Subject: High-level palletizer for filled bags

We install and look after bagging lines at feed mills and fertiliser works, and build most of our field equipment ourselves. Our customers still stack bags by hand. We need a high-level bag palletizer: bags come in at the top and leave below as a finished pallet. We plan to build 60 a year.

The bags weigh up to 50 kg and measure about 600 x 400 x 150 mm when filled. They go five to a layer, three one way and two the other. The machine must keep up with 800 bags an hour, without stopping the filler while pallets change. Our own inclined conveyor brings the bags up, lying lengthways, to whatever height you need.

Pallets are 1,000 x 1,200 mm and 150 mm high. A full one weighs up to 1,500 kg and stands up to 1.6 m high, pallet included. Empty pallets arrive, and full ones leave, on roller lines whose tops are 600 mm above the floor.

The usual bay gives us 6 m by 11.5 m, with 4.4 m of headroom. The floor is flat concrete and we can't dig pits. The machine itself should stay under 5.5 t. It must travel on ordinary lorries, so no load wider than 2.55 m, and go together on site without welding.

The halls are dusty, so the electrics need IP54. Supply is 400 V three-phase, with 19 kW available, and air at 6 bar. Operators need a way up to clear jammed bags, and fitters must be able to work safely beneath anything that is hoisted. We put up the fence and light curtains ourselves.

Our works is a steel fabrication shop. We have no dies or moulds of our own, and only a few people who can do fine machining.

The designer's answer:

**What the brief fixes**

- 800 bags an hour is one every 4.5 s, or a layer every 22.5 s.
- Five 50 kg bags make a 250 kg layer.
- The hoist carries 1,500 kg plus its own carriage, about 430 kg by estimate: 1,930 × 9.81 = 18.9 kN.

**From bag to pallet: the layout**

1. *The pallet moves and the layer table stands still.* Bags run along a high platform, are swept sideways onto a table in rows, and drop as a layer onto the pallet below. The next layer gathers on the shut table while pallets change. That change takes at most 1.85 m down and up at 0.35 m/s (10.6 s) plus 2.345 m of rollers at 0.3 m/s (7.8 s). That is 18.4 s before ramps, inside the 22.5 s.

2. *Belts at 2,770 mm, deck at 2,090 mm.* The belts then stand 680 mm over the deck, where an operator can reach a jam. Going toward the stack, surfaces only step down: belt 2,770, transfer plate 2,765, layer table 2,730 mm.

**Turning a 50 kg bag in half a second**

3. *Overhead tongs turn the bag as it lies on the belt.* The alternative is a turntable with its own belt. To hold the bag's 720 mm diagonal it would weigh perhaps 100 kg. As a 720 mm disc that is 6.5 kg m², and at 25 rad/s² it takes 162 N m before any bag is on it. The bag alone has 2.2 kg m² and needs 55 N m, plus about 47 N m of belt friction (0.5 × 490 N × 0.19 m). A 170 N m servo gearmotor leaves about 70 N m for the tongs.

4. *The tongs open to 196 mm over the belt.* A 150 mm bag passes beneath. Two hobbed gears keep the tongs in step, so one 50 mm cylinder works both. Its air tubes and switch lead run down the spindle's 20 mm bore, which avoids a rotary joint for a range of -90 to 180 degrees.

5. *Three belts.* The infeed runs at 0.5 m/s and the next two at 1.1 m/s, which pulls the bags apart before turning. The row belt is 1,700 mm long for a 1,200 mm row.

**Sweeping, squaring and dropping a layer**

6. *Belt-driven pusher.* At a friction of 0.5 a full layer resists with 1,230 N. The gearmotor gives 133 N m / 0.0637 m = 2,090 N at 1 m/s. The blade swings up for the return, so bags can gather beneath it.

7. *Two slide plates that part in the middle.* A single plate needs about 1,400 mm of stroke, which takes 2 s at 0.7 m/s, and a table some 700 mm longer on one side. It also drags every bag the same way. Two plates open 700 mm each in about 1 s, and one motor draws both, on opposite runs of the same belts. It gives 94 N m / 0.0318 m = 2,950 N against 1,230 N of bag friction and about 720 N at the glides (0.2 on some 366 kg of layer and plates).

8. *Stainless sheet 3 mm thick on three 30 × 60 × 2 ribs.* Even if one rib took half a layer alone, 1,230 N on the middle 1,000 mm of its 1,576 mm, it would sag only about 2.6 mm. Acetal glides have 3 mm of side play on each side, which absorbs the scatter of welded frames.

9. *Three air paddles square the layer against the blade.* Stop collars on their guide rods set its size.

**Hoisting 1,500 kg without a pit**

10. *Chains from above.* An upright ram with 1,850 mm of stroke under the carriage would need a hole in the floor. A counterweight for the carriage and half the load would be 430 + 750 = 1,180 kg, which takes a 4.8 t machine to 6.0 t. So the motor lifts the whole weight.

11. *One driven side, levelled by leaf chains.* Two 20B chains lift the left side. Two leaf chains run from the table under the right sheaves, over the left ones and down to the floor, and hold the carriage level without a second driven shaft. With the pallet centred, each drive chain carries 9.5 kN. As a full pallet rolls off, the front one carries up to about 16.8 kN, the whole pallet and half the carriage. Against 95 kN that is a factor of 5.6; a 16B chain at 60 kN would give 3.6. A leaf chain then carries about 8 kN against 67 kN.

12. *7.5 kW brake gearmotor.* 1,760 N m / 0.0864 m = 20.4 kN, about 8% over the hanging weight. The 150 N m brake faces 18,900 × 0.0864 / 37.5 = 44 N m. The 60 mm C45 shaft sees about 56 N/mm² in torsion over the 53 mm left at its keyways. The front sprocket overhangs its bearing by 115 mm, and 16.8 kN there bends the shaft to 91 N/mm².

13. *Two 32 mm lock pins for work below.* They slide under the raised carriage's left corners. A full stack can't be raised that far, but I size them for its weight: each then takes 9.5 kN about 63 mm out from its sleeve, which bends it to 185 N/mm². A switch watches each pin.

**Frames that fit a lorry**

14. *Welded hollow sections, mostly S235 with 2 to 5 mm walls.* The lift shaft hangs close to the posts: at worst about 18.3 kN acts 275 mm inside the post, and the 100 × 200 × 4 table beam bends to no more than 41 N/mm². Thin walls keep the mass down, and rivet nuts give them threads.

15. *Bolted splits.* The tower travels without its transfer bearers and lift gearmotor, 2,465 mm wide with the riser's stop station off. The deck lies flat at 2,412 mm over its gussets, with legs, rails and stair unbolted. The head, with the pusher inside, travels as one unit.

**Making 60 a year**

- Posts, beams and rails: sawn from stock, drilled in jigs where they need holes, and mostly welded.
- Plates, gussets and brackets: laser-cut, with holes tapped where needed.
- Belt sides, beds, paddles and blade: laser-cut and folded. Paddles, blade and slide plates are stainless where bags rub.
- Long shafts: bright bar, cut off and chamfered, with milled keyways where needed. Insert bearings take the bar as sold, which spares the few machinists.
- Spindle, sheaves, pins and journals: turned.
- Bought: gearmotors, cylinders, bearings, chains, belts, pallet rollers, sensors and controls.

**Power, air and signals**

- The cabinet hangs under the deck, with ten drives on one fieldbus.
- Three trunks run to a junction box on the tower. Cable chains feed the lift carriage and the pusher.
- Eight stop buttons take the torque off all drives, drop the contactors and vent the air.

**Assembly and service**

1. Stand the tower, which is welded at the works, anchor it, and screw on the slide rails and transfer bearers.
2. Hang the lift shaft with its bearings and sprockets, then fit gearmotor, torque arm and idlers.
3. Slide in the carriage, fit its guide corners, pin the drive chains and thread the leaf chains.
4. Fit the slide plates, their shafts and belts, then the bridge with paddles and motor.
5. Stand the six deck legs, bolt on the deck, then rails, screen frame and stair.
6. Set the belts on the deck, and the bench-built turner on the middle belt.
7. Lower the head onto the posts.
8. Fit the cabinet, stop buttons and floor conveyors, then cables and air.

In service, threaded anchors level the carriage, jack screws tension the bag belts, and slotted motor plates tension the chains that leave the roller and slide motors. The chains from roller to roller have fixed centres.

**Check against the brief**

| Target | Verdict |
|---|---|
| 800 bags/h, no stop at pallet change | 18.4 s plus ramps against 22.5 s; to be tested |
| Bags 50 kg, 600 × 400 × 150 mm | Drives sized for it; grip on soft bags to be tested |
| Pallet 1,000 × 1,200 mm, rollers at 600 mm | Met; guides 1,030 mm apart |
| Full pallet 1.6 m high | Met; 1,860 mm clear under the table |
| Full pallet 1,500 kg | Rated lift force is about 8% over the weight, before friction in sheaves and guides; to be tested |
| Bay 6 × 11.5 m, 4.4 m high | Met: about 5.22 × 10.18 m, 3.92 m high; about 5.33 × 10.5 m with the right lock pins drawn back and the shallower stair |
| Under 5.5 t | 4.8 t estimated, without the rails, toe boards, post joints and lock pins still to be added; to be weighed with them |
| No pit, no site welding | Met |
| Ordinary lorries, loads within 2.55 m | Width met, widest 2,465 mm; ordinary lorry missed for the tower, which is 3,000 mm high and needs a low deck. A bolted joint in posts and riser, just above the table beams, must bring it down to about 2,770 mm before release; its strength, and whether that height suits the usual lorries, are to be worked out |
| 400 V, 19 kW | To be measured; the motors' rated output totals 18.6 kW before losses, but they don't all run at full load together |
| Air at 6 bar | Met; cylinders sized for it |
| IP54 | To be tested; the bought enclosures are rated for it, but the shop makes the cabinet's door and the junction box's lid, and motors and sensors must be ordered to it |
| Way up to jams | Stair and deck provided, with the shortfalls below |
| Safe work below the hoist | Not met yet: pins provided on the left side only; to be proof-loaded |

The model doesn't yet show the changes due before release: it still has the 45 degree stair, and lacks the bolted joint in posts and riser, the right lock pins, the added rails and toe boards, and the guards at the gaps.

Weak spots I accept, leave open or have yet to cure:

- The lift's force margin is thin. Acceleration relies on the drive's short overload.
- The lock pins hold only the left side; the right still hangs on the leaf chains. Before release the right posts must get two like pins with switches, which may not stand out beyond the posts on the lorry.
- Bags fall at least 160 mm onto a bare pallet.
- The 45 degree stair is steep. Going plus twice the rise is about 697 mm, where ISO 14122-3 allows 660. The bay has room for a shallower one, which must replace it before release: ten rises of 209 mm with 240 mm of going give 658 mm, and take about 0.3 m more floor.
- The deck's right edge, most of its rear, the landing's side beside the stair and parts of its front have no rail, and the long rail has no toe board. Before release these must be closed by bolted rails and toe boards that come with the machine; how to guard the gaps where bags come in and cross to the table has to be worked out by then too.

design.py (build123d, millimetres) builds the pieces and their assembly, and ends with product, the parts list, where each made piece names the folder of its shop programs. Its other words: bodies: what moves as one, the first standing still; joins: how the copies of a body hold; joints: a tree, each at 0 in the pose drawn; stops: copies that meet at the end of a range; loops: pins that close a linkage; couples: gears, screws, belts and cables; cables: drawn only; order: each copy with the way it comes from, and how far; show: about six seconds of the product at work; stands: false if it is held, hung or bolted down; mounted: what a wall, door or bench holds; carries: the load of its use; yearly: how many are made in a year; spec: the ratings, loads, sizes and flows of such a product; drives: what moves each axis; tools: tool points with their payload. Part 1 of 6:

FILE: design.py
"""High-level bag palletizer. Origin: on the floor under the stack. Bags run along +y, the pusher along +x, full pallets leave along -y."""
import math
from collections import defaultdict, namedtuple
from contextlib import contextmanager
from functools import cache

from build123d import *


TOWER_X, TOWER_Y, TOWER_H = 1160, 1100, 3200  # over the posts, from the middle
POST, BEAM, TIE = (200, 200, 4), (100, 200, 4), (100, 100, 3)
POST_X, POST_Y = TOWER_X - POST[0], TOWER_Y - POST[1]  # the posts' inner faces
FOOT, FOOT_T, CAP, CAP_T, PAD_T = 350, 20, 280, 12, 20
CAP_BOLTS = [(240, 160), (160, 240)]  # from the post's outer corner
FOOT_HOLES = [(300, 50), (300, 170), (160, 310)]  # for M20 anchors, clear of the low ties
TIE_Z, HEAD_LEFT = 150, -3150
HEAD_Z, HEAD_IN = TOWER_H - BEAM[1] / 2, TOWER_Y - BEAM[0]  # the head beams' middle and inner face
HEAD_LOW = TOWER_H - BEAM[1]
TABLE_LOW, TABLE_FRONT, TABLE_REAR, TABLE_END = 2460, -1550, 1500, 1900
TABLE_TOP, TABLE_X, TABLE_IN = TABLE_LOW + BEAM[1], POST_X - BEAM[0] / 2, POST_X - BEAM[0]
RISER, RISER_X, RISER_H = (250, 150, 3), -1170, 3000
RISER_Y = -TOWER_Y - RISER[1] / 2

# Chains: (pitch, roller, inner width, plate height, plate thickness); belts: (pitch, width, back, tooth depth, tooth width)
CHAIN_10B, CHAIN_20B = (15.875, 10.16, 9.65, 14.7, 3), (31.75, 19.05, 19.56, 26.4, 4.5)
CHAIN_BUSH = 10.2  # its bore, in 20B-1
AT10, T20 = (10, 25, 2, 2.5, 5), (20, 32, 3, 5, 8.4)
CHAIN_TEETH, PULLEY_TEETH = 15, 20

# Pallet roller beds
BED_L, BED_X, BED_WEB, BED_LOW, BED_TOP, BED_PITCH = 2270, 750, 705, 440, 590, 2345
ROLLERS, ROLLER_D, ROLLER_TOP, ROLLER_LINKS = 15, 89, 600, 9.5
ROLLER_Z, ROLLER_PITCH = ROLLER_TOP - ROLLER_D / 2, ROLLER_LINKS * CHAIN_10B[0]
ROLLER_YS = [(k - (ROLLERS - 1) / 2) * ROLLER_PITCH for k in range(ROLLERS)]
ROLLER_ROWS, ROLLER_MOTOR_X, ROLLER_MOTOR_ANGLE = (-645, -680), -600, 96
BED_TIE_Y, BED_LEGS, BED_LEG_X, BRACE_Z = 900, (-870, 700), 720, 165
COVER_SCREWS, COVER_SCREW_X, COVER_TOP, COVER_IN = (-950, 0, 950), 737, 625, 620
LEG, BRACE, LEG_LOW, LEG_HEAD_T, LEG_NUT_T = (60, 60, 3), (50, 50, 2), 85, 10, 15
SIDE_T = 4

# Lift
LIFT_STROKE, LIFT_POSE, LIFT_OVERRUN = 1850, 25, 20  # from the floor beds' level; the overrun lies below it
LIFT_BRAKING = 30  # from the top limit switch to the buffers
LIFT_RAIL, LIFT_RAIL_Z, TREAD_PLAY, FLANGE_PLAY = (15, 40), (170, 2310), 0.5, 2.5
CARRIER, CARRIER_TIE, CARRIER_X, CARRIER_Y = (80, 150, 5), (60, 120, 3), 865, 830
CARRIER_Z = BED_LOW - CARRIER[1] / 2
SHEAVE_X, SHEAVE_ROOT, SHEAVE_RIM, SHEAVE_W, LEAF_D, LEAF_W = 825, 90, 112, 66, 20, 23
LEAF_X = SHEAVE_X + (SHEAVE_ROOT + LEAF_D) / 2
WHEEL_D, WHEEL_FLANGE, WHEEL_W, WHEEL_OFF, WHEEL_ZS = 89, 110, 42, 17.5, (260, 380)  # WHEEL_OFF: from its plate to the flange's face
WHEEL_X = POST_X - LIFT_RAIL[0] - TREAD_PLAY - WHEEL_D / 2
CORNER_T, CORNER_X, CORNER_TOP, CORNER_BOLTS = 12, 700, 455, [(725, 325), (725, 405), (760, 365)]
LIFT_Z, LIFT_D, LIFT_TEETH, LIFT_LINKS, LIFT_CHAIN_Y, LIFT_BLOCK_YS = 2340, 60, 17, 68, 740, (-625, 625, 1140)
LIFT_R = CHAIN_20B[0] / 2 / math.sin(math.pi / LIFT_TEETH)
IDLER_Z, LIFT_MOTOR_Y, LIFT_MOTOR_FOOT, LIFT_SHAFT = LIFT_Z - LIFT_LINKS * CHAIN_20B[0], 1300, 190, (-770, 1430)
LIFT_MOTOR_BOLTS = [(x, y) for x in (-140, 125) for y in (-85, 85)]
ANCHOR, ANCHOR_SLOT, ANCHOR_LINKS, ANCHOR_PIN = (-20, 80, 80, 96), (30, 35), 61.5, (10, 80)  # front, back, width, height; for an inner link of 20B-1, ISO 606; pitches below the shaft
LOCK_D, LOCK_L, LOCK_STROKE, LOCK_Z, LOCK_SLEEVE, LOCK_SLEEVE_L = 32, 310, 80, 1950, (45, 6), 180  # the pins that secure the raised carriage
LOCK_GRIP = (12, 42)  # the pin's thin tail, which its switch doesn't see
BUFFER_H, BUFFER_X, BUFFER_Y = 30, 925, CARRIER_Y + (CARRIER[0] + CORNER_T) / 2
STAND_L = TABLE_LOW - CORNER_TOP - LIFT_STROKE - BUFFER_H
CORNER_LOW = FOOT_T + STAND_L + BUFFER_H + LIFT_OVERRUN

# Slide plates and squaring paddles
SLIDE_X, SLIDE_W, SLIDE_TOP, SLIDE_T, SLIDE_LOW, SLIDE_BAR_T = 800, 700, 2730, 3, 2590, 12
SLIDE_RIB, SLIDE_RIBS, GLIDE_YS, GLIDE, GLIDE_SCREWS = (30, 60, 2), (30, 335, 640), (130, 630), (53, 100, 70), 60
SLIDE_NOSE, SLIDE_OVERRUN = 12, 5  # shut, each plate's edge stands so far from the middle, and so far from the buffers
SLIDE_HEEL = 15  # the sheet ends so far short of the end bars, and stays off the drive chain as the buffers give
RAIL, RAIL_Z, RAIL_L, RAIL_SCREWS = 30, 2625, 2860, range(-1400, 1401, 400)
SLIDE_SHAFT_Y, SLIDE_PAD_T, SLIDE_BELT_X, SLIDE_SPROCKET_X, SLIDE_MID_X = 1465, 15, 830, 180, 240
HOLDER_W = 55  # the plates' belt holders clear the table beams at full side play
SLIDE_LINKS, SLIDE_CHAIN_ANGLE, SLIDE_MOTOR_X = 16.5, 58, 135
SHAFT_D = 30
BRIDGE, BRIDGE_Z, BRIDGE_Y, BRIDGE_X, BRIDGE_L = (80, 40, 3), 2790, 826, 765, 1900
SHELF, SHELF_LEFT, SHELF_ARMS, STRUT_Y = (80, 80, 3), -370, (-330, 70), TABLE_FRONT + LEG[0] / 2
PADDLE_Z, PADDLE_L, PADDLE_LOW, PADDLE_TOP, PADDLE_STROKE, PADDLE_RODS, PADDLE_GAP = 2860, 780, 2740, 2940, 250, 250, 40
PADDLE_FLARE = (60, 35)
BRACKET_T, PADDLE_BAR_T, SHEET_T = 10, 25, 3
TRANSFER_X, TRANSFER_W, TRANSFER_YS, TRANSFER_SCREWS, BEARER = (-1650, -770), 1400, (-450, 450), (-1600, -1000), (50, 100, 3)

# Pusher
PUSHER_X, PUSHER_RANGE, PUSHER_SHAFTS, PUSHER_BELT_Y, PUSHER_MOTOR_Y = -1380, (-2690, -410), (-2960, 820), 860, 450
PUSHER_MID_YS = (215, 585)  # the third bearing of each shaft
TRACK, TRACK_X = (100, 45, 5), (-2640, 305)
CHEEK_X, CHEEK_H, CHEEK_T, PUSHER_WHEELS, PUSHER_TUBES = (-90, 770), 130, 12, (180, 690), (300, 600)
CHEEK_CAM = (70, 15)  # for the switches, on its upper edge
PUSHER_SWITCHES = {"pusher back limit": -2770, "pusher home": -2690, "pusher end limit": -440}  # the limits trip 10 before the buffers
CHEEK_OUT = HEAD_IN - TRACK[1] - FLANGE_PLAY - WHEEL_OFF
CHEEK_IN = CHEEK_OUT - CHEEK_T
PUSHER_TUBE = (80, 80, 3)
BLADE_L, BLADE_LOW, BLADE_H, BLADE_TUBE, BLADE_TUBE_L, BLADE_ARMS, BLADE_SWING = 1180, 2780, 190, (60, 4), 1640, (-430, 0, 430), 75
LEVER_L, LEVER_ANGLE, LEVER_Y, LEVER_T, BLADE_STROKE = 265, 120, -550, 15, 320

# Platform and stair
DECK_Z, DECK_T, DECK_X, DECK_Y, NOTCH_X, NOTCH_Y = 2090, 4, (-4000, -1600), (-5320, 1280), -3000, -4600
DECK_BEAM, DECK_LEG, JOIST, RAIL_POST, RAIL_BAR = (100, 150, 3), (150, 150, 3), (50, 80, 2), (60, 60, 2), (30, 2.5)
DECK_LEG_YS, DECK_SEAMS, LANDING_JOIST_Y = (-4525, -1775, 1205), (-3410, -1775, -495), -4910
JOIST_YS = (-4180, -3800, -3410, -3105, -2800, -2325, -1225, -1050, -495, -50, 495, 1050)  # one beside each foot of the belts and the head
DECK_LOW, DECK_FOOT_T = DECK_Z - DECK_T - DECK_BEAM[1], 12
RAIL_H, RAIL_BARS = 1265, (420, 835, 1240)
RAIL_YS, REAR_RAIL_X, GATE_XS = [-4560 + 1440 * k for k in range(5)], -3510, (-2930, -2670)
RISERS, STAIR_X, STRINGER, STAIR_POST_PITCH, STAIR_POST_H, STAIR_BARS = 9, (-4000, -3160), (160, RAIL_POST[0], 2), 835, 1270, (430, 820, 1210)  # the posts' walls stand on the stringers' webs
STAIR_PLATE_T, STAIR_DROP, STAIR_BOLTS, TREAD, TREAD_NOSE = 10, 30, (-220, 220), 245, 30  # the treads overlap as ISO 14122-3 asks
SCREEN_X, SCREEN_Y, SCREEN_Z, SCREEN_T = -1615, (-1500, 900), (400, 1900), 2
CABINET, CABINET_Y, CABINET_Z, CABINET_BOLTS = (1000, 1200, 300), -200, 1200, (440, 540)

# Bag belts and turner
LINE_X, BELT_TOP, BELT_T, DRUM, BELT_LOW, BELT_FLANGE, DRUM_IN, DRUM_GAP = -2180, 2770, 3, (114, 3), 2610, 50, 80, 20
TAKE_UP, TAIL_IN = 30, 105  # the tail drum's travel, which ends at DRUM_IN from the side's end, and where it stands
V_GUIDE, V_GROOVE, DRUM_SPLIT = (17, 11, 9), 18, 20  # the strip K17 under each belt, and its ways in bed and drums
ROW_STOP, ROW_STOP_Y, ROW_STOP_BOLTS = (50, 100, 3), 605, (700, 790)
BELT_SIDE_TOP = BELT_TOP - BELT_T
DRUM_Z = BELT_SIDE_TOP - DRUM[0] / 2
BAG_EYES = {"infeed belt": 480, "turner belt": -550, "row belt": -650}  # from each belt's middle
Belt = namedtuple("Belt", "name length web legs bolts posts")  # web: half the width between the sides
NARROW, WIDE = Belt("Infeed", 1030, 270, 250, (-150, 150), 300), Belt("Wide", 1700, 470, 550, (-480, 0, 480), 370)
INFEED_Y, TURNER_Y, ROW_Y = -3105, -1720, 0
BELT_MOTOR_OUT, TORQUE_ARM, BELT_BOLT_Z, BELT_LEG_BOLTS = 130, 200, 2735, (-45, 45)
PORTAL_TOP, GUIDE_X, GUIDE_Z, GUIDE_Y, GUIDE_FLARES = 2980, 212, (2785, 2940), (-520, 450), ((200, 70), (70, 25))
GANTRY_X, GANTRY_Y, GANTRY_TOP, GANTRY_POST, GANTRY_BEAM, GANTRY_BRIDGES = WIDE.web + BELT_FLANGE / 2, WIDE.posts, 3455, (60, 60, 3), (60, 80, 3), (-160, 160)
GUARD_Z, GUARD_PITCH, GUARD_HOLE = (2860, 3435), 50, 10  # ISO 13857 asks 20 behind such holes; the open tongs pass at 36
TURNER_PLATE_T, TURNER_BOLTS, TURNER_CASE_H = 15, [(x, y) for x in (-80, 80) for y in (-235, 90)], 170
SPINDLE_D, SPINDLE_Z, SPINDLE_FLANGE, SPINDLE_PCD, SPINDLE_BORE = 40, 3300, (100, 15), 78, 20
TONG_X, TONG_Z, TONG_ARM_Y, TONG_T, TONG_FACE, TONG_LOW, TONG_PLATE_H, HANGER_Y, HANGER_T = 60, 3205, 150, 10, 52, -390, 100, 200, 15
TONG_OPEN, TONG_TILT, TONG_PIN, TONG_BAR, TONG_BAR_D = 46, 8, (104, -183), (148, -157), 25  # they shut to 224, stand upright on a 320 bag, and open to 196 over the belt
GEAR_M, GEAR_TEETH, GEAR_W = 4, 30, 20

GREY, YELLOW, DARK, ORANGE = "#c6c7c9 paint", "#f2c400 paint", "#2c2d30 paint", "#f59f00 paint"
S235, S355, C45, INOX, DC01, POM = "mild steel S235", "structural steel S355", "steel C45", "stainless steel 304", "steel DC01", "acetal (POM)"
X, Y, Z, O = Vector(1, 0, 0), Vector(0, 1, 0), Vector(0, 0, 1), Vector(0, 0, 0)
UP = (Align.CENTER, Align.CENTER, Align.MIN)
SIDES = (-1, 1)

# ---------------------------------------------------------------- features that many pieces share
PITCH = {4: 0.7, 5: 0.8, 6: 1, 8: 1.25, 10: 1.5, 12: 1.75, 14: 2, 16: 2, 20: 2.5}
KEYS = {25: (8, 7, 4), 30: (8, 7, 4), 32: (10, 8, 5), 40: (12, 8, 5), 60: (18, 11, 7)}  # DIN 6885 by shaft: width, height, depth in the shaft
# A hole's size: a diameter, (width, length) for a slot, "M10" or "M16x1.5" tapped, "H28" reamed, "S6" countersunk for ISO 10642 M6
Bore = namedtuple("Bore", "at along size depth blind", defaults=(False,))
PIECES, MAKERS = {}, {}


def at(point, z=Z, x=None):
    """A place: the piece's origin at point, its z and x along the given ways."""
    z = Vector(z).normalized()
    return Location(Plane(origin=point, z_dir=z, x_dir=x if x is not None else Y if abs(z.X) > 0.9 else X))


def polar(radius, degrees):
    return radius * math.cos(math.radians(degrees)), radius * math.sin(math.radians(degrees))


def thread_of(size):
    d, _, fine = size[1:].partition("x")
    return int(d), float(fine) if fine else PITCH[int(d)]


def drilled(hole):
    """What the drill, tap, reamer or countersink takes away."""
    kind = hole.size[0] if isinstance(hole.size, str) else ""
    with BuildPart(mode=Mode.PRIVATE) as tool:
        if isinstance(hole.size, tuple):
            with BuildSketch():
                SlotOverall(hole.size[1], hole.size[0])
            extrude(amount=hole.depth)
        elif kind == "S":
            d = float(hole.size[1:])
            Cylinder(0.55 * d, hole.depth, align=UP)
            Cone(1.12 * d, 0.55 * d, 0.57 * d, align=UP)
        else:
            d = thread_of(hole.size)[0] if kind == "M" else float(hole.size[1:]) if kind else hole.size
            Cylinder(d / 2, hole.depth, align=UP)
            if hole.blind:
                pitch = thread_of(hole.size)[1]
                core = round(d - pitch, 1) / 2
                Cylinder(core, hole.depth + 3 * pitch, align=UP)
                with Locations((0, 0, hole.depth + 3 * pitch)):
                    Cone(core, 0, core / math.tan(math.radians(59)), align=UP)
    along = Vector(hole.along)
    return at(hole.at, along, X if abs(along.Z) > 0.9 else Z) * tool.part


def finished(builder, holes, **stock):
    """The built piece with its holes; it keeps the sizes of its stock for the programs."""
    with BuildPart() as piece:
        add(builder.part)
        if holes:
            add([drilled(hole) for hole in holes], mode=Mode.SUBTRACT)
    piece.part.stock = dict(stock, holes=list(holes))
    return piece.part


def sawn(kind, section, length, mitres=(0, 0), holes=(), keyways=(), lead_in=0):
    """A length of stock along z from 0, its width along x. A mitre moves the cut by tan x. keyways: (middle, length), facing +y."""
    w, spare = section[0], section[0] * any(mitres)
    with BuildPart() as bar:
        with BuildSketch(Plane.XY.offset(-spare)):
            if kind == "box":
                RectangleRounded(w, section[1], 2 * section[2])
                RectangleRounded(w - 2 * section[2], section[1] - 2 * section[2], section[2], mode=Mode.SUBTRACT)
            elif kind in ("round", "tube"):
                Circle(w / 2)
                if kind == "tube":
                    Circle(w / 2 - section[1], mode=Mode.SUBTRACT)
            elif kind == "rect":
                Rectangle(w, section[1])
            elif kind == "angle":
                Rectangle(w, section[2], align=Align.MIN)
                Rectangle(section[2], section[1], align=Align.MIN)
            elif kind == "channel":
                Rectangle(w, section[1], align=(Align.CENTER, Align.MIN))
                with Locations((0, section[2])):
                    Rectangle(w - 2 * section[2], section[1], align=(Align.CENTER, Align.MIN), mode=Mode.SUBTRACT)
        extrude(amount=length + 2 * spare)
        if lead_in:
            chamfer(bar.edges().filter_by(GeomType.CIRCLE), lead_in)
        if spare:
            for z, mitre, keep in ((0, mitres[0], Keep.TOP), (length, mitres[1], Keep.BOTTOM)):
                split(bisect_by=Plane((0, 0, z), z_dir=(-math.tan(math.radians(mitre)), 0, 1)), keep=keep)
        for middle, long in keyways:
            with BuildSketch(Plane((0, w / 2, middle), x_dir=Z, z_dir=-Y)):
                SlotOverall(long, KEYS[w][0])
            extrude(amount=KEYS[w][2], mode=Mode.SUBTRACT)
    return finished(bar, holes, process="saw", kind=kind, section=section, length=length, mitres=mitres, keyways=list(keyways), lead_in=lead_in)


def shaft_bar(d, length, keyways=(), holes=()):
    """Bright bar h9, as insert bearings take it, with a lead-in at each end."""
    return sawn("round", (d,), length, holes=holes, keyways=keyways, lead_in=1)


def box_tube(section, length, mitres=(0, 0), holes=(), vent=True):
    """Hollow section, with a vent for welding in its -x face."""
    vents = [Bore((-section[0] / 2, 0, round(0.4 * length)), X, 6, section[2])] if vent else []
    return sawn("box", section, length, mitres, [*holes, *vents])


def rect(x0, x1, y0, y1):
    return [(x0, y0), (x1, y0), (x1, y1), (x0, y1)]


def centred(w, h):
    return rect(-w / 2, w / 2, -h / 2, h / 2)


def plate(outline, t, holes=(), corner=0, windows=()):
    """Flat plate from z = 0. outline: corners or a sketch; holes: (x, y, size), slots along x."""
    cut = [h for h in holes if not isinstance(h[2], str)]
    with BuildPart() as flat:
        with BuildSketch() as face:
            if isinstance(outline, list):
                Polygon(*outline, align=None)
                if corner:
                    fillet(face.vertices(), corner)
            else:
                add(outline)
            for size in {h[2] for h in cut}:
                with Locations(*[h[:2] for h in cut if h[2] == size]):
                    SlotOverall(size[1], size[0], mode=Mode.SUBTRACT) if isinstance(size, tuple) else Circle(size / 2, mode=Mode.SUBTRACT)
            for x, y, w, h in windows:
                with Locations((x, y)):
                    RectangleRounded(w, h, min(w, h) / 8, mode=Mode.SUBTRACT)
        extrude(amount=t)
    return finished(flat, [Bore((x, y, t), -Z, size, t) for x, y, size in holes if isinstance(size, str)], process="sheet", t=t, face=face.sketch)


def flat_bar(x0, x1, y0, y1, t, holes):
    """Flat bar from z = 0, sawn to its length along x. holes: (x, y, size)."""
    with BuildPart() as bar:
        block(x0, x1, y0, y1, 0, t)
    return finished(bar, [Bore((x, y, t), -Z, size, t) for x, y, size in holes], process="saw", kind="rect", section=(y1 - y0, t), axis="X", centre=(0, (y0 + y1) / 2, t / 2), start=x0, length=x1 - x0)


def folded(profile, t, length, holes=(), r=None):
    """Sheet folded along z, centred on z = 0; it lies left of the profile. holes: (x, y, z, size) on the profile, slots along z; r: the bends' inner radius."""
    points, r = [Vector(p) for p in profile], r or t
    ways = [(b - a).normalized() for a, b in zip(points, points[1:])]
    lefts = [Z.cross(way) for way in ways]
    far = [p + (a + b) * (t / (1 + a.dot(b))) for p, a, b in zip(points, [lefts[0], *lefts], [*lefts, lefts[-1]])]
    with BuildPart() as sheet:
        with BuildSketch() as section:
            Polygon(*[(p.X, p.Y) for p in points + far[::-1]], align=None)
            for k in range(1, len(ways)):
                inner, outer = (far[k], points[k]) if ways[k - 1].cross(ways[k]).Z > 0 else (points[k], far[k])
                for spot, radius in ((inner, r), (outer, r + t)):
                    fillet(section.vertices().sort_by_distance(spot)[0], radius)
        extrude(amount=length / 2, both=True)
    leg = lambda p: min(range(len(ways)), key=lambda k: abs((p - points[k]).dot(lefts[k])))
    bores = [Bore((x, y, z), lefts[leg(Vector(x, y))], size, t) for x, y, z, size in holes]
    return finished(sheet, bores, process="fold", t=t, r=r, profile=list(profile), length=length)


def turned(outside, bore=(), holes=(), threads=(), keyways=()):
    """A turned piece about z. outside and bore: (diameter, z) with z rising; threads: (size, from, to); keyways: (diameter, middle, length), facing +y."""
    inside = list(bore) or [(0, outside[0][1]), (0, outside[-1][1])]
    with BuildPart() as piece:
        with BuildSketch(Plane.XZ):
            Polygon(*[(d / 2, z) for d, z in [*outside, *inside[::-1]]], align=None)
        revolve(axis=Axis.Z)
        for d, middle, long in keyways:
            with BuildSketch(Plane((0, d / 2, middle), x_dir=Z, z_dir=-Y)):
                SlotOverall(long, KEYS[d][0])
            extrude(amount=KEYS[d][2], mode=Mode.SUBTRACT)
    return finished(piece, holes, process="turn", outside=list(outside), bore=list(bore), threads=list(threads), keyways=list(keyways))


def rod(d, start, end, mode=Mode.ADD):
    """A cylinder from point to point, in the piece that is being built."""
    way = Vector(end) - Vector(start)
    with Locations(at(start, way, Z if abs(way.Z) < 1e-6 else None)):
        Cylinder(d / 2, way.length, align=UP, mode=mode)


def block(x0, x1, y0, y1, z0, z1, round_by=0, mode=Mode.ADD):
    """A box between faces, in the piece that is being built; its upright edges may be rounded."""
    with BuildSketch(Plane.XY.offset(z0)) as base:
        with Locations(((x0 + x1) / 2, (y0 + y1) / 2)):
            RectangleRounded(x1 - x0, y1 - y0, round_by) if round_by else Rectangle(x1 - x0, y1 - y0)
    extrude(base.sketch, amount=z1 - z0, mode=mode)


def hexagon(flats, z0, z1, mode=Mode.ADD):
    with BuildSketch(Plane.XY.offset(z0)) as base:
        RegularPolygon(flats / 2, 6, major_radius=False)
    extrude(base.sketch, amount=z1 - z0, mode=mode)


def thread(size, start, end, male=False):
    d, pitch = thread_of(size)
    return {"male": male, "d": d, "pitch": pitch, "from": list(start), "to": list(end)}


def made(name, material=S235, finish=GREY, **more):
    """Enters a piece that the shop makes in the parts list."""
    def enter(function):
        PIECES[name] = {"folder": name.lower().replace(" ", "_"), "material": material, "finish": finish, **more}
        MAKERS[name] = cache(function)
        return MAKERS[name]
    return enter


def bought(name, sold_as, material=None, finish=None, grams=None, **more):
    """Enters a bought part in the parts list."""
    def enter(function):
        PIECES[name] = {k: v for k, v in {"bought": sold_as, "material": material, "finish": finish, "grams": grams, **more}.items() if v}
        MAKERS[name] = cache(function)
        return MAKERS[name]
    return enter


# ---------------------------------------------------------------- standard parts
HEXAGONS = {6: (10, 4, 5.2), 8: (13, 5.3, 6.8), 10: (16, 6.4, 8.4), 12: (18, 7.5, 10.8), 14: (21, 8.8, 12.8), 16: (24, 10, 14.8), 20: (30, 12.5, 18)}  # flats, head, nut
SOCKETS = {5: (8.5, 4), 6: (10, 5), 8: (13, 6)}  # head, key
SCREWS = {"Bolt": "ISO4017", "Cap screw": "ISO4762", "Sunk screw": "ISO10642", "Grub screw": "ISO4026"}


def make_screw(kind, d, length):
    with BuildPart() as screw:
        rod(d, O, -Z * length)
        if kind == "Bolt":
            hexagon(HEXAGONS[d][0], 0, HEXAGONS[d][1])
        elif kind == "Cap screw":
            rod(SOCKETS[d][0], O, Z * d)
            hexagon(SOCKETS[d][1], 0.45 * d, d, Mode.SUBTRACT)
        elif kind == "Sunk screw":
            with Locations((0, 0, -0.62 * d)):
                Cone(d / 2, 1.12 * d, 0.62 * d, align=UP)
            hexagon(2 * d / 3, -0.4 * d, 0, Mode.SUBTRACT)
        else:
            hexagon(d / 2, -0.39 * d, 0, Mode.SUBTRACT)
    return screw.part


def nut(d, flats, height):
    with BuildPart() as part:
        hexagon(flats, 0, height)
        rod(d, O, Z * height, Mode.SUBTRACT)
    return part.part


@bought("Nut M20", "ISO4032 M20")
def make_nut_m20():
    return nut(20, 30, 18)


@bought("Nut M10", "ISO4032 M10")
def make_nut_m10():
    return nut(10, 16, 8.4)


@bought("Nut M8", "ISO4032 M8")
def make_nut_m8():
    return nut(8, 13, 6.8)


WASHERS = {8: (8.4, 16, 1.6), 10: (10.5, 20, 2), 14: (15, 28, 2.5), 16: (17, 30, 3)}  # bore, outside, thickness
for _d, _washer in WASHERS.items():
    bought(f"Washer M{_d}", f"ISO7089 M{_d}")(lambda w=_washer: turned([(w[1], 0), (w[1], w[2])], [(w[0], 0), (w[0], w[2])]))
RIVET_NUTS = {5: (7, 10, 5.5), 6: (9, 12, 6.5), 8: (11, 14, 8), 12: (16, 22, 12)}  # by thread: hole, length as set, thread's length


def rivet_nut(d):
    """Flush with the wall; its sunk head and the collar that folds out behind the wall are not drawn."""
    hole, long, tapped = RIVET_NUTS[d]
    return turned([(hole - 0.6, -long), (hole, 0.3 - long), (hole, 0)], [(d, -long), (d, tapped - long), (1.15 * d, tapped - long), (1.15 * d, 0)])


for _d, (_, _long, _tapped) in RIVET_NUTS.items():
    bought(f"Rivet nut M{_d}", f"blind rivet nut M{_d}, countersunk head, sheet 2-4.5, steel", "steel", "zinc steel", threads=[thread(f"M{_d}", Z * (_tapped - _long), -Z * _long)])(lambda d=_d: rivet_nut(d))


@bought("Nut M16", "ISO4032 M16")
def make_nut_m16():
    return nut(16, 24, 14.8)


@bought("Rod nut", "ISO4035 M16x1.5")
def make_rod_nut():
    return nut(16, 24, 8)


@bought("Spindle nut", "shaft lock nut KM6, M30 x 1.5, self-locking", "steel", "blackened steel", 70, threads=[thread("M30x1.5", O, Z * 10)])
def make_spindle_nut():
    with BuildPart() as part:
        rod(52, O, Z * 10)
        rod(30, O, Z * 10, Mode.SUBTRACT)
        with PolarLocations(26, 4):
            Box(5, 6, 10, align=UP, mode=Mode.SUBTRACT)
    return part.part


def key(shaft, length):
    """Lies in its keyway: the shaft's axis is z, the key faces +y."""
    w, h, deep = KEYS[shaft]
    with BuildPart() as part:
        with BuildSketch(Plane((0, shaft / 2 - deep, 0), x_dir=Z, z_dir=Y)):
            SlotOverall(length, w)
        extrude(amount=h)
    return part.part


KEY_LENGTHS = {30: 32, 40: 50, 60: 70}
for _shaft, _length in KEY_LENGTHS.items():
    bought(f"Key {KEYS[_shaft][0]}", f"parallel key DIN6885 A {KEYS[_shaft][0]} x {KEYS[_shaft][1]} x {_length}", C45, "steel")(lambda d=_shaft, n=_length: key(d, n))
LIFT_MOTOR_KEY, GEARBOX_KEY, PULLEY_KEY = 200, 100, 50  # as long as their hubs allow
for _name, _shaft, _length in (("Lift motor key", LIFT_D, LIFT_MOTOR_KEY), ("Gearbox key", SHAFT_D, GEARBOX_KEY), ("Pulley key", SHAFT_D, PULLEY_KEY)):
    bought(_name, f"parallel key DIN6885 A {KEYS[_shaft][0]} x {KEYS[_shaft][1]} x {_length}", C45, "steel")(lambda d=_shaft, n=_length: key(d, n))


def shaft_bore(d, z0, z1):
    """A bore with a lead-in at each end."""
    rod(d, Z * z0, Z * z1, Mode.SUBTRACT)
    with Locations(at(Z * z0), at(Z * z1, -Z)):
        Cone(d / 2 + 1, d / 2, 1, align=UP, mode=Mode.SUBTRACT)


def keyed_bore(d, z0, z1):
    """The bore and keyway of a hub, toward +y."""
    w, h, deep = KEYS[d]
    shaft_bore(d, z0, z1)
    block(-w / 2, w / 2, 0, d / 2 + h - deep + 0.3, z0, z1, mode=Mode.SUBTRACT)


@bought("Buffer", "rubber buffer 50 x 30, one stud M10 x 12", "rubber", "black rubber", 95, threads=[thread("M10", O, -Z * 12, True)])
def make_buffer():
    with BuildPart() as buffer:
        rod(50, O, Z * BUFFER_H)
        fillet(buffer.edges().group_by(Axis.Z)[-1], 4)
        rod(10, O, -Z * 12)
    return buffer.part


FOOT_LUG = 58


@bought("Levelling foot", "levelling foot M16 x 100, base 80 with fixing lug, 800 kg", "steel", "zinc steel", 420, threads=[thread("M16", Z * 25, Z * 125, True)])
def make_levelling_foot():
    with BuildPart() as foot:
        with BuildSketch():
            Circle(40)
            with Locations((FOOT_LUG / 2, 0)):
                SlotCenterToCenter(FOOT_LUG, 28)
            with Locations((FOOT_LUG, 0)):
                Circle(4.5, mode=Mode.SUBTRACT)
        extrude(amount=6)
        with Locations((0, 0, 6)):
            Cone(38, 14, 9, align=UP)
        hexagon(22, 15, 25)
        rod(16, Z * 25, Z * 125)
    return foot.part


@bought("Small bush", "flanged plain bush 20 x 23 x 21.5, flange 30, plastic", "acetal (POM)", "#3a3a3a plastic", 3.6)
def make_small_bush():
    return turned([(23, -20), (23, 0), (30, 0), (30, 1.5)], [(20.06, -20), (20.06, 1.5)])


@bought("Bush", "flanged plain bush 25 x 28 x 21.5, flange 35, steel-backed PTFE", "steel", "grey steel", 24)
def make_bush():
    return turned([(28, -20), (28, 0), (35, 0), (35, 1.5)], [(25.06, -20), (25.06, 1.5)])


# Insert bearing units: the housing with its outer ring, and the inner ring with its grub screw. The shaft lies along z.
Insert = namedtuple("Insert", "bore rim short long grub")
UC206, UC208, UC212 = Insert(30, 42, 15.9, 22.2, 6), Insert(40, 56, 19, 30.2, 8), Insert(60, 80, 25.4, 39.7, 10)
Pillow = namedtuple("Pillow", "height length width bolts foot slot")
UCP206, UCP212 = Pillow(42.9, 165, 48, 121, 18, (20, 17)), Pillow(69.8, 241, 70, 184, 25, (25, 20))  # for M14 and M16, with washers
OVAL_BOLTS, OVAL_T, OVAL_MID, SQUARE_BOLTS, SQUARE_T, SQUARE_MID, FLANGE_HOLE = 117, 14, 18, 102, 16, 21, 16  # UCFL206 and UCF208, for M14


def inner_ring(u):
    with BuildPart() as ring:
        rod(u.rim, -Z * u.short, Z * u.long)
        rod(u.rim + 6, -Z * 4, Z * 4)  # the balls' track
        shaft_bore(u.bore, -u.short, u.long)
        rod(u.grub, *grub_way(u), Mode.SUBTRACT)
    return ring.part


def grub_way(u):
    return Vector(0, -u.rim / 2, u.long - 0.8 * u.grub), Vector(0, -u.bore / 2 + 2, u.long - 0.8 * u.grub)


def insert_seat(u, z):
    rod(u.rim + 0.1, Z * (z - 60), Z * (z + 60), Mode.SUBTRACT)
    rod(u.rim + 6.1, Z * (z - 4.05), Z * (z + 4.05), Mode.SUBTRACT)


def pillow_block(p, u):
    """The foot lies on y = height, the bolts along x."""
    hub = p.height - 2
    with BuildPart() as housing:
        with BuildSketch(Plane((0, p.height, 0), x_dir=X, z_dir=-Y)):
            RectangleRounded(p.length, p.width, 0.3 * p.width)
            with GridLocations(p.bolts, 0, 2, 1):
                SlotOverall(*p.slot, mode=Mode.SUBTRACT)
        extrude(amount=p.foot)
        with BuildSketch():
            Circle(hub)
            Polygon((-hub, 0), (hub, 0), (1.08 * hub, p.height - 2), (-1.08 * hub, p.height - 2), align=None)
        extrude(amount=0.28 * p.width, both=True)
        rod(7, O, (*polar(hub + 7, -60), 0))  # grease nipple
        insert_seat(u, 0)
    return housing.part


def ring_of(name, sold_as, u, grams):
    bought(name, sold_as, "bearing steel 100Cr6", "bright steel", grams, threads=[thread(f"M{u.grub}", grub_way(u)[0], grub_way(u)[1] - Y * 2)])(lambda: inner_ring(u))


SMALL_PILLOW, BIG_PILLOW = "cast plummer bearing unit, bore 30, 19.5 kN, sealed", "cast plummer bearing unit, bore 60, 52 kN, sealed"
OVAL, SQUARE = "cast two-bolt flange bearing, bore 30, 19.5 kN, sealed", "cast four-bolt flange bearing, bore 40, 29.6 kN, sealed"
ring_of("Pillow block ring", SMALL_PILLOW, UC206, 140)
ring_of("Lift block ring", BIG_PILLOW, UC212, 750)
ring_of("Flange bearing ring", OVAL, UC206, 140)
ring_of("Spindle bearing ring", SQUARE, UC208, 280)


@bought("Pillow block", SMALL_PILLOW, "cast iron", "#8d9094 paint", 1100)
def make_pillow_block():
    return pillow_block(UCP206, UC206)


@bought("Lift block", BIG_PILLOW, "cast iron", DARK, 4100)
def make_lift_block():
    return pillow_block(UCP212, UC212)


@bought("Flange bearing", OVAL, "cast iron", DARK, 760)
def make_flange_bearing():
    with BuildPart() as housing:
        with BuildSketch():
            Polygon((-65, -14), (-16, -36.5), (16, -36.5), (65, -14), (65, 14), (16, 36.5), (-16, 36.5), (-65, 14), align=None)
            Circle(40)
            with GridLocations(OVAL_BOLTS, 0, 2, 1):
                Circle(15.5)
                Circle(FLANGE_HOLE / 2, mode=Mode.SUBTRACT)
        extrude(amount=OVAL_T)
        with Locations((0, 0, OVAL_T)):
            Cone(38, 36, 17, align=UP)
        insert_seat(UC206, OVAL_MID)
    return housing.part


@bought("Spindle bearing", SQUARE, "cast iron", DARK, 1600)
def make_spindle_bearing():
    with BuildPart() as housing:
        block(-65, 65, -65, 65, 0, SQUARE_T, 14)
        with Locations((0, 0, SQUARE_T)):
            Cone(50, 46, 20, align=UP)
        with GridLocations(SQUARE_BOLTS, SQUARE_BOLTS, 2, 2):
            Cylinder(FLANGE_HOLE / 2, SQUARE_T, align=UP, mode=Mode.SUBTRACT)
        insert_seat(UC208, SQUARE_MID)
    return housing.part


# Turning the stud sets the tread against its track, and shims under it set the flange; neither the 1.5 offset nor the shims are drawn
TRACK_ROLLER = "flanged track roller 89 on eccentric stud M20, sealed, 19 kN"


@bought("Guide roller stud", TRACK_ROLLER, "steel", "blackened steel", 330, threads=[thread("M20", -Z * 4, -Z * 36, True)])
def make_guide_roller_stud():
    with BuildPart() as stud:
        rod(20, -Z * 36, O)
        rod(38, O, Z * 3.9)
        rod(25, O, Z * WHEEL_W)
        rod(38, Z * (WHEEL_W - 4.9), Z * WHEEL_W)
        hexagon(10, WHEEL_W - 6, WHEEL_W, Mode.SUBTRACT)
    return stud.part


@bought("Guide roller", TRACK_ROLLER, "steel", "steel", 1700)
def make_guide_roller():
    return turned([(WHEEL_FLANGE, 4), (WHEEL_FLANGE, WHEEL_OFF - 0.3), (WHEEL_D, WHEEL_OFF - 0.3), (WHEEL_D, WHEEL_W - 1), (WHEEL_D - 2, WHEEL_W)], [(25.1, 4), (25.1, WHEEL_W - 5), (40, WHEEL_W - 5), (40, WHEEL_W)])


# Chain and belt drives. A wheel turns about z with a gap and its keyway toward +y; a loop runs from the origin along +x.
def pitch_radius(chain, teeth):
    return chain[0] / 2 / math.sin(math.pi / teeth)


def loop_points(pitch, radius, teeth, links):
    """Each pin or tooth of a loop over two like wheels, with its way outward."""
    spots = []
    for s in range(round(2 * links + teeth)):
        if s <= links:
            spots.append((Vector(s * pitch, radius), Y))
        elif s < links + teeth / 2:
            out = Vector(polar(1, 90 - (s - links) * 360 / teeth))
            spots.append((X * links * pitch + out * radius, out))
        elif s <= 2 * links + teeth / 2:
            spots.append((Vector((2 * links + teeth / 2 - s) * pitch, -radius), -Y))
        else:
            out = Vector(polar(1, -90 - (s - 2 * links - teeth / 2) * 360 / teeth))
            spots.append((out * radius, out))
    return spots


def sprocket_teeth(chain, teeth, z):
    r, seat = pitch_radius(chain, teeth), 0.515 * chain[1]
    with BuildSketch(Plane.XY.offset(z - 0.46 * chain[2])) as wheel:
        Circle(r + 0.35 * chain[1])
        with PolarLocations(r, teeth, 90):
            Circle(seat, mode=Mode.SUBTRACT)
            Polygon((0, -seat), (seat, -1.35 * seat), (seat, 1.35 * seat), (0, seat), align=None, mode=Mode.SUBTRACT)
    extrude(wheel.sketch, amount=0.92 * chain[2])


def sprocket(chain, teeth, bore, hub, length, grub):
    with BuildPart() as wheel:
        sprocket_teeth(chain, teeth, 0)
        rod(hub, O, Z * length)
        keyed_bore(bore, -0.46 * chain[2], length)
        rod(grub, (0, -hub / 2, length - grub - 2), (0, 2 - bore / 2, length - grub - 2), Mode.SUBTRACT)
    return wheel.part


def roller_chain(chain, teeth, links, gap=None):
    """gap: the joint that an open chain lacks; on each side of it an inner link ends in a bare bush. The plates are drawn as one closed band, without the outer ones."""
    pitch, roller, width, height, t = chain
    r = pitch_radius(chain, teeth)
    pins = [p for p, _ in loop_points(pitch, r, teeth, links)]
    if gap:
        pins = pins[gap + 1:] + pins[:gap]
    with BuildPart() as loop:
        with BuildSketch(Plane.XY.offset(width / 2), Plane.XY.offset(-width / 2 - t)):
            with Locations((links * pitch / 2, 0)):
                SlotCenterToCenter(links * pitch, 2 * r + height)
                SlotCenterToCenter(links * pitch, 2 * r - height, mode=Mode.SUBTRACT)
        extrude(amount=t)
        with Locations(*pins):
            Cylinder(roller / 2, width + t)
        if gap:
            with Locations(pins[0], pins[-1]):
                Cylinder(CHAIN_BUSH / 2, width + 2 * t, mode=Mode.SUBTRACT)
    return loop.part


def pulley_radius(belt):
    return PULLEY_TEETH * belt[0] / 2 / math.pi


def timing_belt(belt, links):
    pitch, width, back, deep, tooth = belt
    r, inner = pulley_radius(belt), []
    for spot, out in loop_points(pitch, r, PULLEY_TEETH, links):
        along = out.cross(Z)
        inner += [spot + along * a - out * b for a, b in ((-0.6 * tooth, back / 2), (-0.4 * tooth, back / 2 + deep), (0.4 * tooth, back / 2 + deep), (0.6 * tooth, back / 2))]
    with BuildPart() as loop:
        with BuildSketch():
            with Locations((links * pitch / 2, 0)):
                SlotCenterToCenter(links * pitch, 2 * r + back)
            Polygon(*[(p.X, p.Y) for p in inner[::-1]], align=None, mode=Mode.SUBTRACT)
        extrude(amount=width / 2, both=True)
    return loop.part


def pulley(belt, hub):
    pitch, width, back, deep, tooth = belt
    r, half = pulley_radius(belt) - back / 2 - 0.15, width / 2 + 1
    with BuildPart() as wheel:
        with BuildSketch():
            Circle(r)
            with PolarLocations(r, PULLEY_TEETH, 90):
                Polygon((-deep - 0.2, -0.45 * tooth), (0.5, -0.72 * tooth), (0.5, 0.72 * tooth), (-deep - 0.2, 0.45 * tooth), align=None, mode=Mode.SUBTRACT)
        extrude(amount=half, both=True)
        for s in SIDES:
            rod(2 * r + 2 * back + 3, Z * s * half, Z * s * (half + 2))
        rod(hub, Z * half, Z * (half + 18))
        keyed_bore(SHAFT_D, -half - 2, half + 18)
        rod(6, (0, -hub / 2, half + 10), (0, 2 - SHAFT_D / 2, half + 10), Mode.SUBTRACT)
    return wheel.part


CLAMP_T, CLAMP_BOLTS = 14, 70


def belt_clamp(belt):
    """Each block grips one end of the belt, which runs along x, and two screws draw them together; the teeth are not drawn."""
    with BuildPart() as clamp:
        for x0, x1 in ((-50, 50), (75, 145)):
            block(x0, x1, -belt[1] / 2 - 12.5, belt[1] / 2 + 12.5, 0, CLAMP_T, 3)
        for _, y in clamp_holes(belt)[:2]:
            rod(6, (50, y, CLAMP_T / 2), (145, y, CLAMP_T / 2))
            rod(10, (145, y, CLAMP_T / 2), (151, y, CLAMP_T / 2))
        with Locations((0, 0, CLAMP_T / 2)):
            Box(300, belt[1] + 0.2, belt[2] + belt[3] + 0.2, mode=Mode.SUBTRACT)
        for x, y in clamp_holes(belt):
            rod(5.5, (x, y, 0), (x, y, CLAMP_T), Mode.SUBTRACT)
            rod(9.5, (x, y, CLAMP_T - 5), (x, y, CLAMP_T), Mode.SUBTRACT)
    return clamp.part


def clamp_holes(belt):
    return [(a * CLAMP_BOLTS / 2, b * (belt[1] / 2 + 6.3)) for a in SIDES for b in SIDES]


Hub = namedtuple("Hub", "d bore z grub")  # where a wheel's grub screw sits
HUBS = {"Motor sprocket": Hub(57, 25, 17, 6), "Shaft sprocket": Hub(57, 30, 17, 6), "Lift sprocket": Hub(110, 60, 48, 10), "Slide pulley": Hub(54, 30, 23.5, 6), "Pusher pulley": Hub(70, 30, 27, 6)}


def wheel_of(name, sold_as, grams, function):
    h = HUBS[name]
    bought(name, sold_as, C45, "blackened steel", grams, threads=[thread(f"M{h.grub}", (0, -h.d / 2, h.z), (0, -h.bore / 2, h.z))])(function)


wheel_of("Motor sprocket", "sprocket 10B-1, 15 teeth, bore 25, keyway 8", 600, lambda: sprocket(CHAIN_10B, CHAIN_TEETH, 25, 57, 25, 6))
wheel_of("Shaft sprocket", "sprocket 10B-1, 15 teeth, bore 30, keyway 8", 550, lambda: sprocket(CHAIN_10B, CHAIN_TEETH, 30, 57, 25, 6))
wheel_of("Lift sprocket", "sprocket 20B-1, 17 teeth, hardened, bore 60, keyway 18", 5600, lambda: sprocket(CHAIN_20B, LIFT_TEETH, LIFT_D, 110, 60, 10))
wheel_of("Slide pulley", "timing pulley AT10, 20 teeth, 25 mm belt, bore 30, keyway", 680, lambda: pulley(AT10, 54))
wheel_of("Pusher pulley", "timing pulley T20, 20 teeth, 32 mm belt, bore 30, keyway", 3300, lambda: pulley(T20, 70))


# Gearmotors: the case with its motor, and the output shaft. The output turns about z.
def motor_body(d, start, way, length, box_way):
    """Finned stator, fan cowl and terminal box."""
    side = at(start, way, box_way)
    with BuildSketch(Plane(side).offset(0.08 * length)) as stator:
        Circle(0.44 * d)
        with PolarLocations(0.45 * d, 20):
            Rectangle(0.08 * d, 0.025 * d)
    extrude(stator.sketch, amount=0.52 * length)
    with BuildSketch(Plane(side * Rot(90, 0, 0))) as ends:
        Polygon((0, 0), (0.5 * d, 0), (0.5 * d, 0.08 * length), (0.3 * d, 0.08 * length), (0.3 * d, 0.6 * length), (0.5 * d, 0.6 * length), (0.5 * d, 0.94 * length), (0.42 * d, length), (0.38 * d, length), (0.38 * d, length - 3), (0, length - 3), align=None)
    revolve(ends.sketch, axis=Axis(start, way))
    with Locations(side * Pos(0.52 * d, 0, 0.33 * length)):
        Box(0.36 * d, 0.56 * d, 0.38 * length)


def terminal(d, start, way, length, box_way):
    """Where the cable enters that terminal box."""
    return Vector(start) + way * 0.52 * length + box_way * 0.61 * d


Inline = namedtuple("Inline", "case motor_d motor_l box")
ROLLER_DRIVE, SLIDE_DRIVE = Inline(130, 156, 320, -X), Inline(150, 176, 350, Y)
INLINE_SPIGOT, INLINE_BOLTS, CHAIN_SLOT = 95, [polar(57.5, a) for a in (45, 135, 225, 315)], (11, 27)  # flange FT115, IEC 60072; the slots set the chain's slack
INLINE_HOLES = [(0, 0, INLINE_SPIGOT + 0.3), *[(x, y, 9) for x, y in INLINE_BOLTS]]
INLINE_THREADS = [thread("M8", (x, y, 0), (x, y, -16)) for x, y in INLINE_BOLTS]


def inline_case(g):
    with BuildPart() as case:
        rod(140, O, -Z * 22)
        rod(INLINE_SPIGOT - 0.1, O, Z * 3)
        block(-58, 58, -58, 58, -g.case, -22, 26)
        motor_body(g.motor_d, -Z * g.case, -Z, g.motor_l, g.box)
        rod(25.1, Z * 3, -Z * 70, Mode.SUBTRACT)
        rod(60.2, -Z * 29.9, -Z * 50.1, Mode.SUBTRACT)
        for x, y in INLINE_BOLTS:
            rod(8, (x, y, 0), (x, y, -16), Mode.SUBTRACT)
    return case.part


def inline_shaft():
    with BuildPart() as shaft:
        rod(25, -Z * 69, Z * 52)
        rod(60, -Z * 30, -Z * 50)  # the last gear, without its teeth
        block(-4, 4, 8, 15.5, 18, 49)  # its key
    return shaft.part


Angled = namedtuple("Angled", "bore width back ahead up down motor_d motor_l drop box")  # the motor lies along -x
BELT_DRIVE = Angled(30, 112, 110, 72, 72, 100, 160, 270, 25, -Z)
PUSHER_DRIVE = Angled(30, 130, 160, 72, 80, 95, 196, 400, 0, Z)
LIFT_DRIVE = Angled(60, 240, 270, 145, 112, LIFT_MOTOR_FOOT, 270, 600, 15, Z)


def angled_case(g, arm=None):
    """Right-angle gearbox for a hollow shaft; arm: the way of its torque arm, which lies on the +z face."""
    half = g.width / 2
    with BuildPart() as case:
        block(-g.back, g.ahead, -g.down, g.up, -half + 8, half - 8, 0.16 * g.width)
        rod(2.6 * g.bore + 30, -Z * half, Z * half)
        motor_body(g.motor_d, (-g.back, -g.drop, 0), -X, g.motor_l, g.box)
        if arm is not None:
            with BuildSketch(Plane((0, 0, half), x_dir=arm, z_dir=Z)):
                Circle(50)
                Polygon((0, -44), (TORQUE_ARM, -20), (TORQUE_ARM, 20), (0, 44), align=None)
                with Locations((TORQUE_ARM, 0)):
                    Circle(20)
                    Circle(6.5, mode=Mode.SUBTRACT)
            extrude(amount=6)
        rod(1.5 * g.bore + 0.1, -Z * g.width, Z * g.width, Mode.SUBTRACT)
        rod(2.4 * g.bore + 0.2, -Z * 15.1, Z * 15.1, Mode.SUBTRACT)
    return case.part


def hollow_shaft(bore, width):
    with BuildPart() as shaft:
        rod(1.5 * bore, -Z * (width / 2 + 2), Z * (width / 2 + 2))
        rod(2.4 * bore, -Z * 15, Z * 15)  # the last gear, without its teeth
        keyed_bore(bore, -width / 2 - 2, width / 2 + 2)
    return shaft.part


# Air cylinders: the front face on z = 0, the rod along +z, the ports toward +y
Ram = namedtuple("Ram", "bore stroke side body cap screws collar rod shoulder thread nose pin")
PADDLE_RAM = Ram(63, PADDLE_STROKE, 75, 121 + PADDLE_STROKE, 40.5, 56.5, 45, 20, 37, 16, 32, 0)
BLADE_RAM = Ram(80, BLADE_STROKE, 93, 448, 47, 72, 45, 25, 46, 20, 40, 20)
TONG_RAM = Ram(50, 200, 66, 245, 17, 46.5, 26, 16, 8, 12, 22, 12)


def ram_span(r):
    """From pin to pin, drawn in."""
    return 2 * r.pin + 2 + r.body + r.shoulder + 4 * r.pin + 1


def ram_port(r, rear):
    return Vector(0, r.side / 2 + 16, r.cap / 2 - r.body if rear else -r.cap / 2)


def reed_switch(r, rear):
    """One at each end of the stroke, on the ports' side; they share a lead."""
    return Vector(r.side / 4, r.side / 2 + 2, r.cap + 20 - r.body if rear else -r.cap - 20)


def fork(pin, z, toward):
    """ISO 8140 clevis: its pin lies along x at z, its root on that side."""
    block(-pin, pin, -pin, pin, *sorted((z - toward * pin, z + toward * 3 * pin)))
    block(-pin / 2 - 0.1, pin / 2 + 0.1, -pin, pin, *sorted((z - toward * pin, z + toward * 1.9 * pin)), mode=Mode.SUBTRACT)
    rod(pin, (-pin, 0, z), (pin, 0, z), Mode.SUBTRACT)


def ram_body(r):
    h = r.side / 2
    with BuildPart() as body:
        if r.pin:
            fork(r.pin, -r.body - 2 * r.pin - 2, 1)
        block(-h, h, -h, h, -r.cap, 0, 7)
        block(-h, h, -h, h, -r.body, r.cap - r.body, 7)
        block(1.5 - h, h - 1.5, 1.5 - h, h - 1.5, r.cap - r.body, -r.cap, 9)
        rod(r.collar - 0.1, O, Z * min(0.6 * r.collar, r.shoulder - 5))
        for rear in (0, 1):
            rod(16, ram_port(r, rear) - Y * 17, ram_port(r, rear))  # flow control with push-in end
            with Locations(reed_switch(r, rear)):
                Box(6, 5, 28, align=(Align.CENTER, Align.MAX, Align.CENTER))
        rod(r.bore, -Z * r.cap, Z * (r.cap - r.body), Mode.SUBTRACT)
        rod(r.rod + 0.1, -Z * r.cap, Z * r.collar, Mode.SUBTRACT)
        if not r.pin:
            with GridLocations(r.screws, r.screws, 2, 2):
                Cylinder(4, 32, mode=Mode.SUBTRACT)
    return body.part


def ram_rod(r):
    with BuildPart() as part:
        if r.pin:
            fork(r.pin, r.shoulder + 4 * r.pin + 1, -1)
        rod(r.bore - 0.1, Z * (r.cap - r.body), Z * (-r.cap - r.stroke))  # piston
        rod(r.rod, Z * (r.cap - r.body), Z * r.shoulder)
        rod(r.thread, Z * r.shoulder, Z * (r.shoulder + r.nose))
    return part.part


def clevis_pin(d, groove, wide):
    near, far = 2 * d + 0.3, 2 * d + 0.3 + wide
    return turned([(d + 6, -4), (d + 6, 0), (d - 0.05, 0), (d - 0.05, near), (groove, near), (groove, far), (d - 0.05, far), (d - 0.05, 2 * d + 5)])


def e_clip(groove, outside, t):
    with BuildPart() as clip:
        rod(outside, O, Z * t)
        rod(groove, O, Z * t, Mode.SUBTRACT)
        block(0, outside, -0.42 * groove, 0.42 * groove, 0, t, mode=Mode.SUBTRACT)
    return clip.part


bought("Pin 12", "clevis pin ISO2341 12 x 29, grooved", "steel", "zinc steel", 32)(lambda: clevis_pin(12, 9, 1.2))
bought("Clip 12", "DIN6799 9")(lambda: e_clip(9, 18.5, 1.1))


SHOULDER_L = 2 * BLADE_RAM.pin + 0.25


@bought("Shoulder screw", "shoulder screw ISO7379 20 x 40, thread M16", "steel", "blackened steel", 200, threads=[thread("M16", Z * SHOULDER_L, Z * (SHOULDER_L + 22), True)])
def make_shoulder_screw():
    with BuildPart() as screw:
        rod(30, -Z * 14, O)
        rod(BLADE_RAM.pin - 0.05, O, Z * SHOULDER_L)
        rod(16, Z * SHOULDER_L, Z * (SHOULDER_L + 22))
        hexagon(10, -14, -7, Mode.SUBTRACT)
    return screw.part


def sensor():
    """Threaded M18 barrel that looks along -z, with its plug on +z."""
    with BuildPart() as part:
        rod(18, -Z * 22, Z * 8)
        hexagon(24, 0, 4)
        rod(14, Z * 8, Z * 28)
    return part.part


SENSOR_THREAD = [thread("M18x1", O, -Z * 22, True)]
bought("Photo eye", "photoelectric sensor M18, diffuse, with background suppression, 2 m, 24 V PNP, with nut and M12 plug", "brass", "nickel", 70, threads=SENSOR_THREAD)(sensor)
bought("Proximity switch", "inductive proximity switch M18, 12 mm, two safe outputs, 24 V PNP, with nut and M12 plug", "brass", "nickel", 65, threads=SENSOR_THREAD)(sensor)


LUG_T, LUG_REACH = 8, 70


@made("Sensor lug", threads=[thread("M18x1", X * LUG_REACH, X * LUG_REACH + Z * LUG_T)])
def make_sensor_lug():
    return plate(rect(0, LUG_REACH + 20, -22, 22), LUG_T, [(LUG_REACH, 0, "M18x1")])


# ---------------------------------------------------------------- the list of copies, in the order of assembly
PLACES, BODIES = defaultdict(list), {"frame": []}
JOINS, JOINTS, COUPLES, STOPS, LOOPS, DRIVES, MOUNTED, CABLES = [], [], [], [], [], [], [], []
Bench = namedtuple("Bench", "place body steps")
BENCH = [Bench(Location(), "frame", [])]


def spot(point):
    """A point of the unit in hand, in the machine's frame."""
    return (BENCH[-1].place * Pos(*point)).position


def way(direction):
    return spot(direction) - spot(O)


def listed(vector):
    return [round(v, 4) + 0 for v in vector]


def copy_of(name, place, body=None):
    PLACES[name].append(BENCH[-1].place * place)
    copy = f"{name}-{len(PLACES[name])}"
    BODIES.setdefault(body or BENCH[-1].body, []).append(copy)
    return copy

def step(copies, come, travel=300):
    """come: the way it comes from, a list of moves from its place outward, or a word for what is wound in place."""
    how = {"in_place": come} if isinstance(come, str) else {"path": [listed(way(m)) for m in come]} if isinstance(come, list) else {"from": listed(way(come)), "travel": travel}
    BENCH[-1].steps.append({"put": copies, **how})


def put(name, place, come=Z, to=(), how="weld", body=None, travel=300):
    """Fits one copy, and joins it to those named."""
    copy = copy_of(name, place, body)
    JOINS.extend([copy, other, how] for other in ([to] if isinstance(to, str) else to))
    step([copy], come, travel)
    return copy


def put_unit(parts, come, travel=300):
    """Fits the fixed and the moving part of a bought unit together. parts: (name, place, body)."""
    copies = [copy_of(*part) for part in parts]
    step(copies, come, travel)
    return copies


def screws(kind, d, length, points, head, body=None, then=None):
    """A set of like screws, all with medium thread locker; head: the way that their heads face; then: a further move, where the way straight out is barred."""
    name = f"{kind} M{d}x{length}"
    if name not in PIECES:
        bought(name, f"{SCREWS[kind]} M{d}x{length}")(lambda: make_screw(kind, d, length))
    copies = [copy_of(name, at(p, head), body) for p in points]
    step(copies, head if then is None else [head * (length + 6), then], length + 60)
    return copies


def washered_bolts(d, length, points, head, then=None):
    """Bolts in slots."""
    step([copy_of(f"Washer M{d}", at(p, head)) for p in points], head if then is None else [head * 5, then], 30)
    return screws("Bolt", d, length, [Vector(p) + head * WASHERS[d][2] for p in points], head, then=then)


def rivet_nuts(d, points, out, wall):
    """Threads for a thin wall, set from the screws' side."""
    copies = [copy_of(f"Rivet nut M{d}", at(p, out)) for p in points]
    JOINS.extend([copy, wall, "crimp"] for copy in copies)
    step(copies, out, RIVET_NUTS[d][1] + 8)


def bolt_to_deck(points, foot):
    """M8 bolts through a foot of that thickness and the deck plate, with nuts below."""
    screws("Bolt", 8, 20 if foot < 9 else 25, [(x, y, DECK_Z + foot) for x, y in points], Z)
    step([copy_of("Nut M8", at((x, y, DECK_Z - DECK_T), -Z)) for x, y in points], -Z, 25)


@contextmanager
def frame_at(place=Location(), body=None):
    BENCH.append(Bench(BENCH[-1].place * place, body or BENCH[-1].body, BENCH[-1].steps))
    yield
    BENCH.pop()


@contextmanager
def unit(name, come=Z, travel=1000, place=Location(), body=None):
    """What is built aside, and then fitted as one."""
    BENCH.append(Bench(BENCH[-1].place * place, body or BENCH[-1].body, []))
    yield
    steps = BENCH.pop().steps
    BENCH[-1].steps.append({"group": name, "steps": steps})
    step([f"@{name}"], come, travel)


def joint(name, kind, point, axis, on=None, limits=None, **more):
    """A joint, and the body of the same name that it moves."""
    JOINTS.append({"name": name, "type": kind, "on": on or BENCH[-1].body, "moves": name, "at": listed(spot(point)), "axis": listed(way(axis)), **({"range": list(limits)} if limits else {}), **more})
    return name


def keyed(point, axis, key_way):
    """The place of a shaft, key or wheel whose keyway faces that way."""
    return at(point, axis, key_way.cross(axis))


def lying(point, along, wide=None):
    """The place of a sawn length that starts at point; wide: the way of its section's width."""
    return at(point, along, wide)


def grub(place, hub, body):
    """The grub screw of a wheel's hub or a bearing's ring, run down on the shaft."""
    length = 10 if hub.d - hub.bore > 22 else hub.grub
    with frame_at(place):
        screws("Grub screw", hub.grub, length, [(0, -hub.bore / 2 - length, hub.z)], -Y, body)
        BENCH[-1].steps[-1]["travel"] = (hub.d - hub.bore) / 2 + 15


def fit_wheel(name, place, come, body, travel=300):
    copy = put(name, place, come, body=body, travel=travel)
    grub(place, HUBS[name], body)
    return copy


def fit_key(shaft, place, body, name=None):
    with frame_at(place):
        return put(name or f"Key {KEYS[shaft][0]}", Location(), Y, body=body, travel=20)


def fit_bearing(name, u, place, middle, come, body, travel=300):
    """Slides a bearing unit onto its shaft and locks its ring; middle: the ring's height in the housing."""
    ring = place * Pos(0, 0, middle)
    copies = put_unit([(name, place, None), (f"{name} ring", ring, body)], come, travel)
    grub(ring, Hub(u.rim, u.bore, u.long - 0.8 * u.grub, u.grub), body)
    return copies


def bolt_flange_bearing(place, then=None):
    holes = [(place * Pos(s * OVAL_BOLTS / 2, 0, OVAL_T)).position for s in SIDES]
    screws("Bolt", 14, 30, holes, Plane(place).z_dir, then=then)


def fit_guide_roller(name, point, out):
    """A track roller on a 12 mm plate, whose face is at point."""
    place = at(point, out)
    copies = put_unit([("Guide roller stud", place, None), ("Guide roller", place, joint(name, "hinge", point, Y))], out, 45)
    put("Nut M20", at(Vector(point) - out * CORNER_T, -out), -out, travel=30)
    return copies[1]


def fit_pin(d, point, out, body):
    """The pin of a clevis whose middle is at point, and its clip or nut."""
    if d == BLADE_RAM.pin:
        put("Shoulder screw", at(point + out * d, -out), out, body=body, travel=SHOULDER_L + 30)
        put("Nut M16", at(point + out * (d - SHOULDER_L), -out), -out, body=body, travel=30)
    else:
        put(f"Pin {d}", at(point + out * d, -out), out, body=body, travel=2 * d + 8)
        put(f"Clip {d}", at(point - out * (d + 0.35), -out, -Z), Z, body=body, travel=30)


def weld_sensor_lug(root, along, out, to):
    """A lug that stands off root; gives the place of the sensor in it, whose plug points along out."""
    put("Sensor lug", at(root, out, along), along, to, travel=60)
    return at(Vector(root) + along * LUG_REACH + out * LUG_T, out)


PLUGS = {}  # the ends of cables: body, point, and the way that the cable leaves


def plug(name, place, point, direction, body=None):
    with frame_at(place):
        PLUGS[name] = (body or BENCH[-1].body, spot(point), way(direction))


def fit_sensor(name, kind, place):
    with frame_at(place):
        put(kind, Location(), Z, travel=25)
    plug(name, place, Z * 28, Z)


# Stop stations and cable chains
STATION_T, STATION_SCREWS, STATION_BOX, GLAND_H = 10, (-48, 48), (68, 68, 53), 20
STOP_HEAD = [(30, 0), (30, 14), (40, 18), (40, 28), (30, 33)]
CHAIN_LINK, CHAIN_PLATE_T = (110, 60, 35), 8  # a cable chain's end link: length, width, height
LINK_SCREWS = [(20, s * 15) for s in SIDES]


@made("Station plate")
def make_station_plate():
    return plate(centred(72, 120), STATION_T, [(0, y, "M5") for y in STATION_SCREWS], 5)
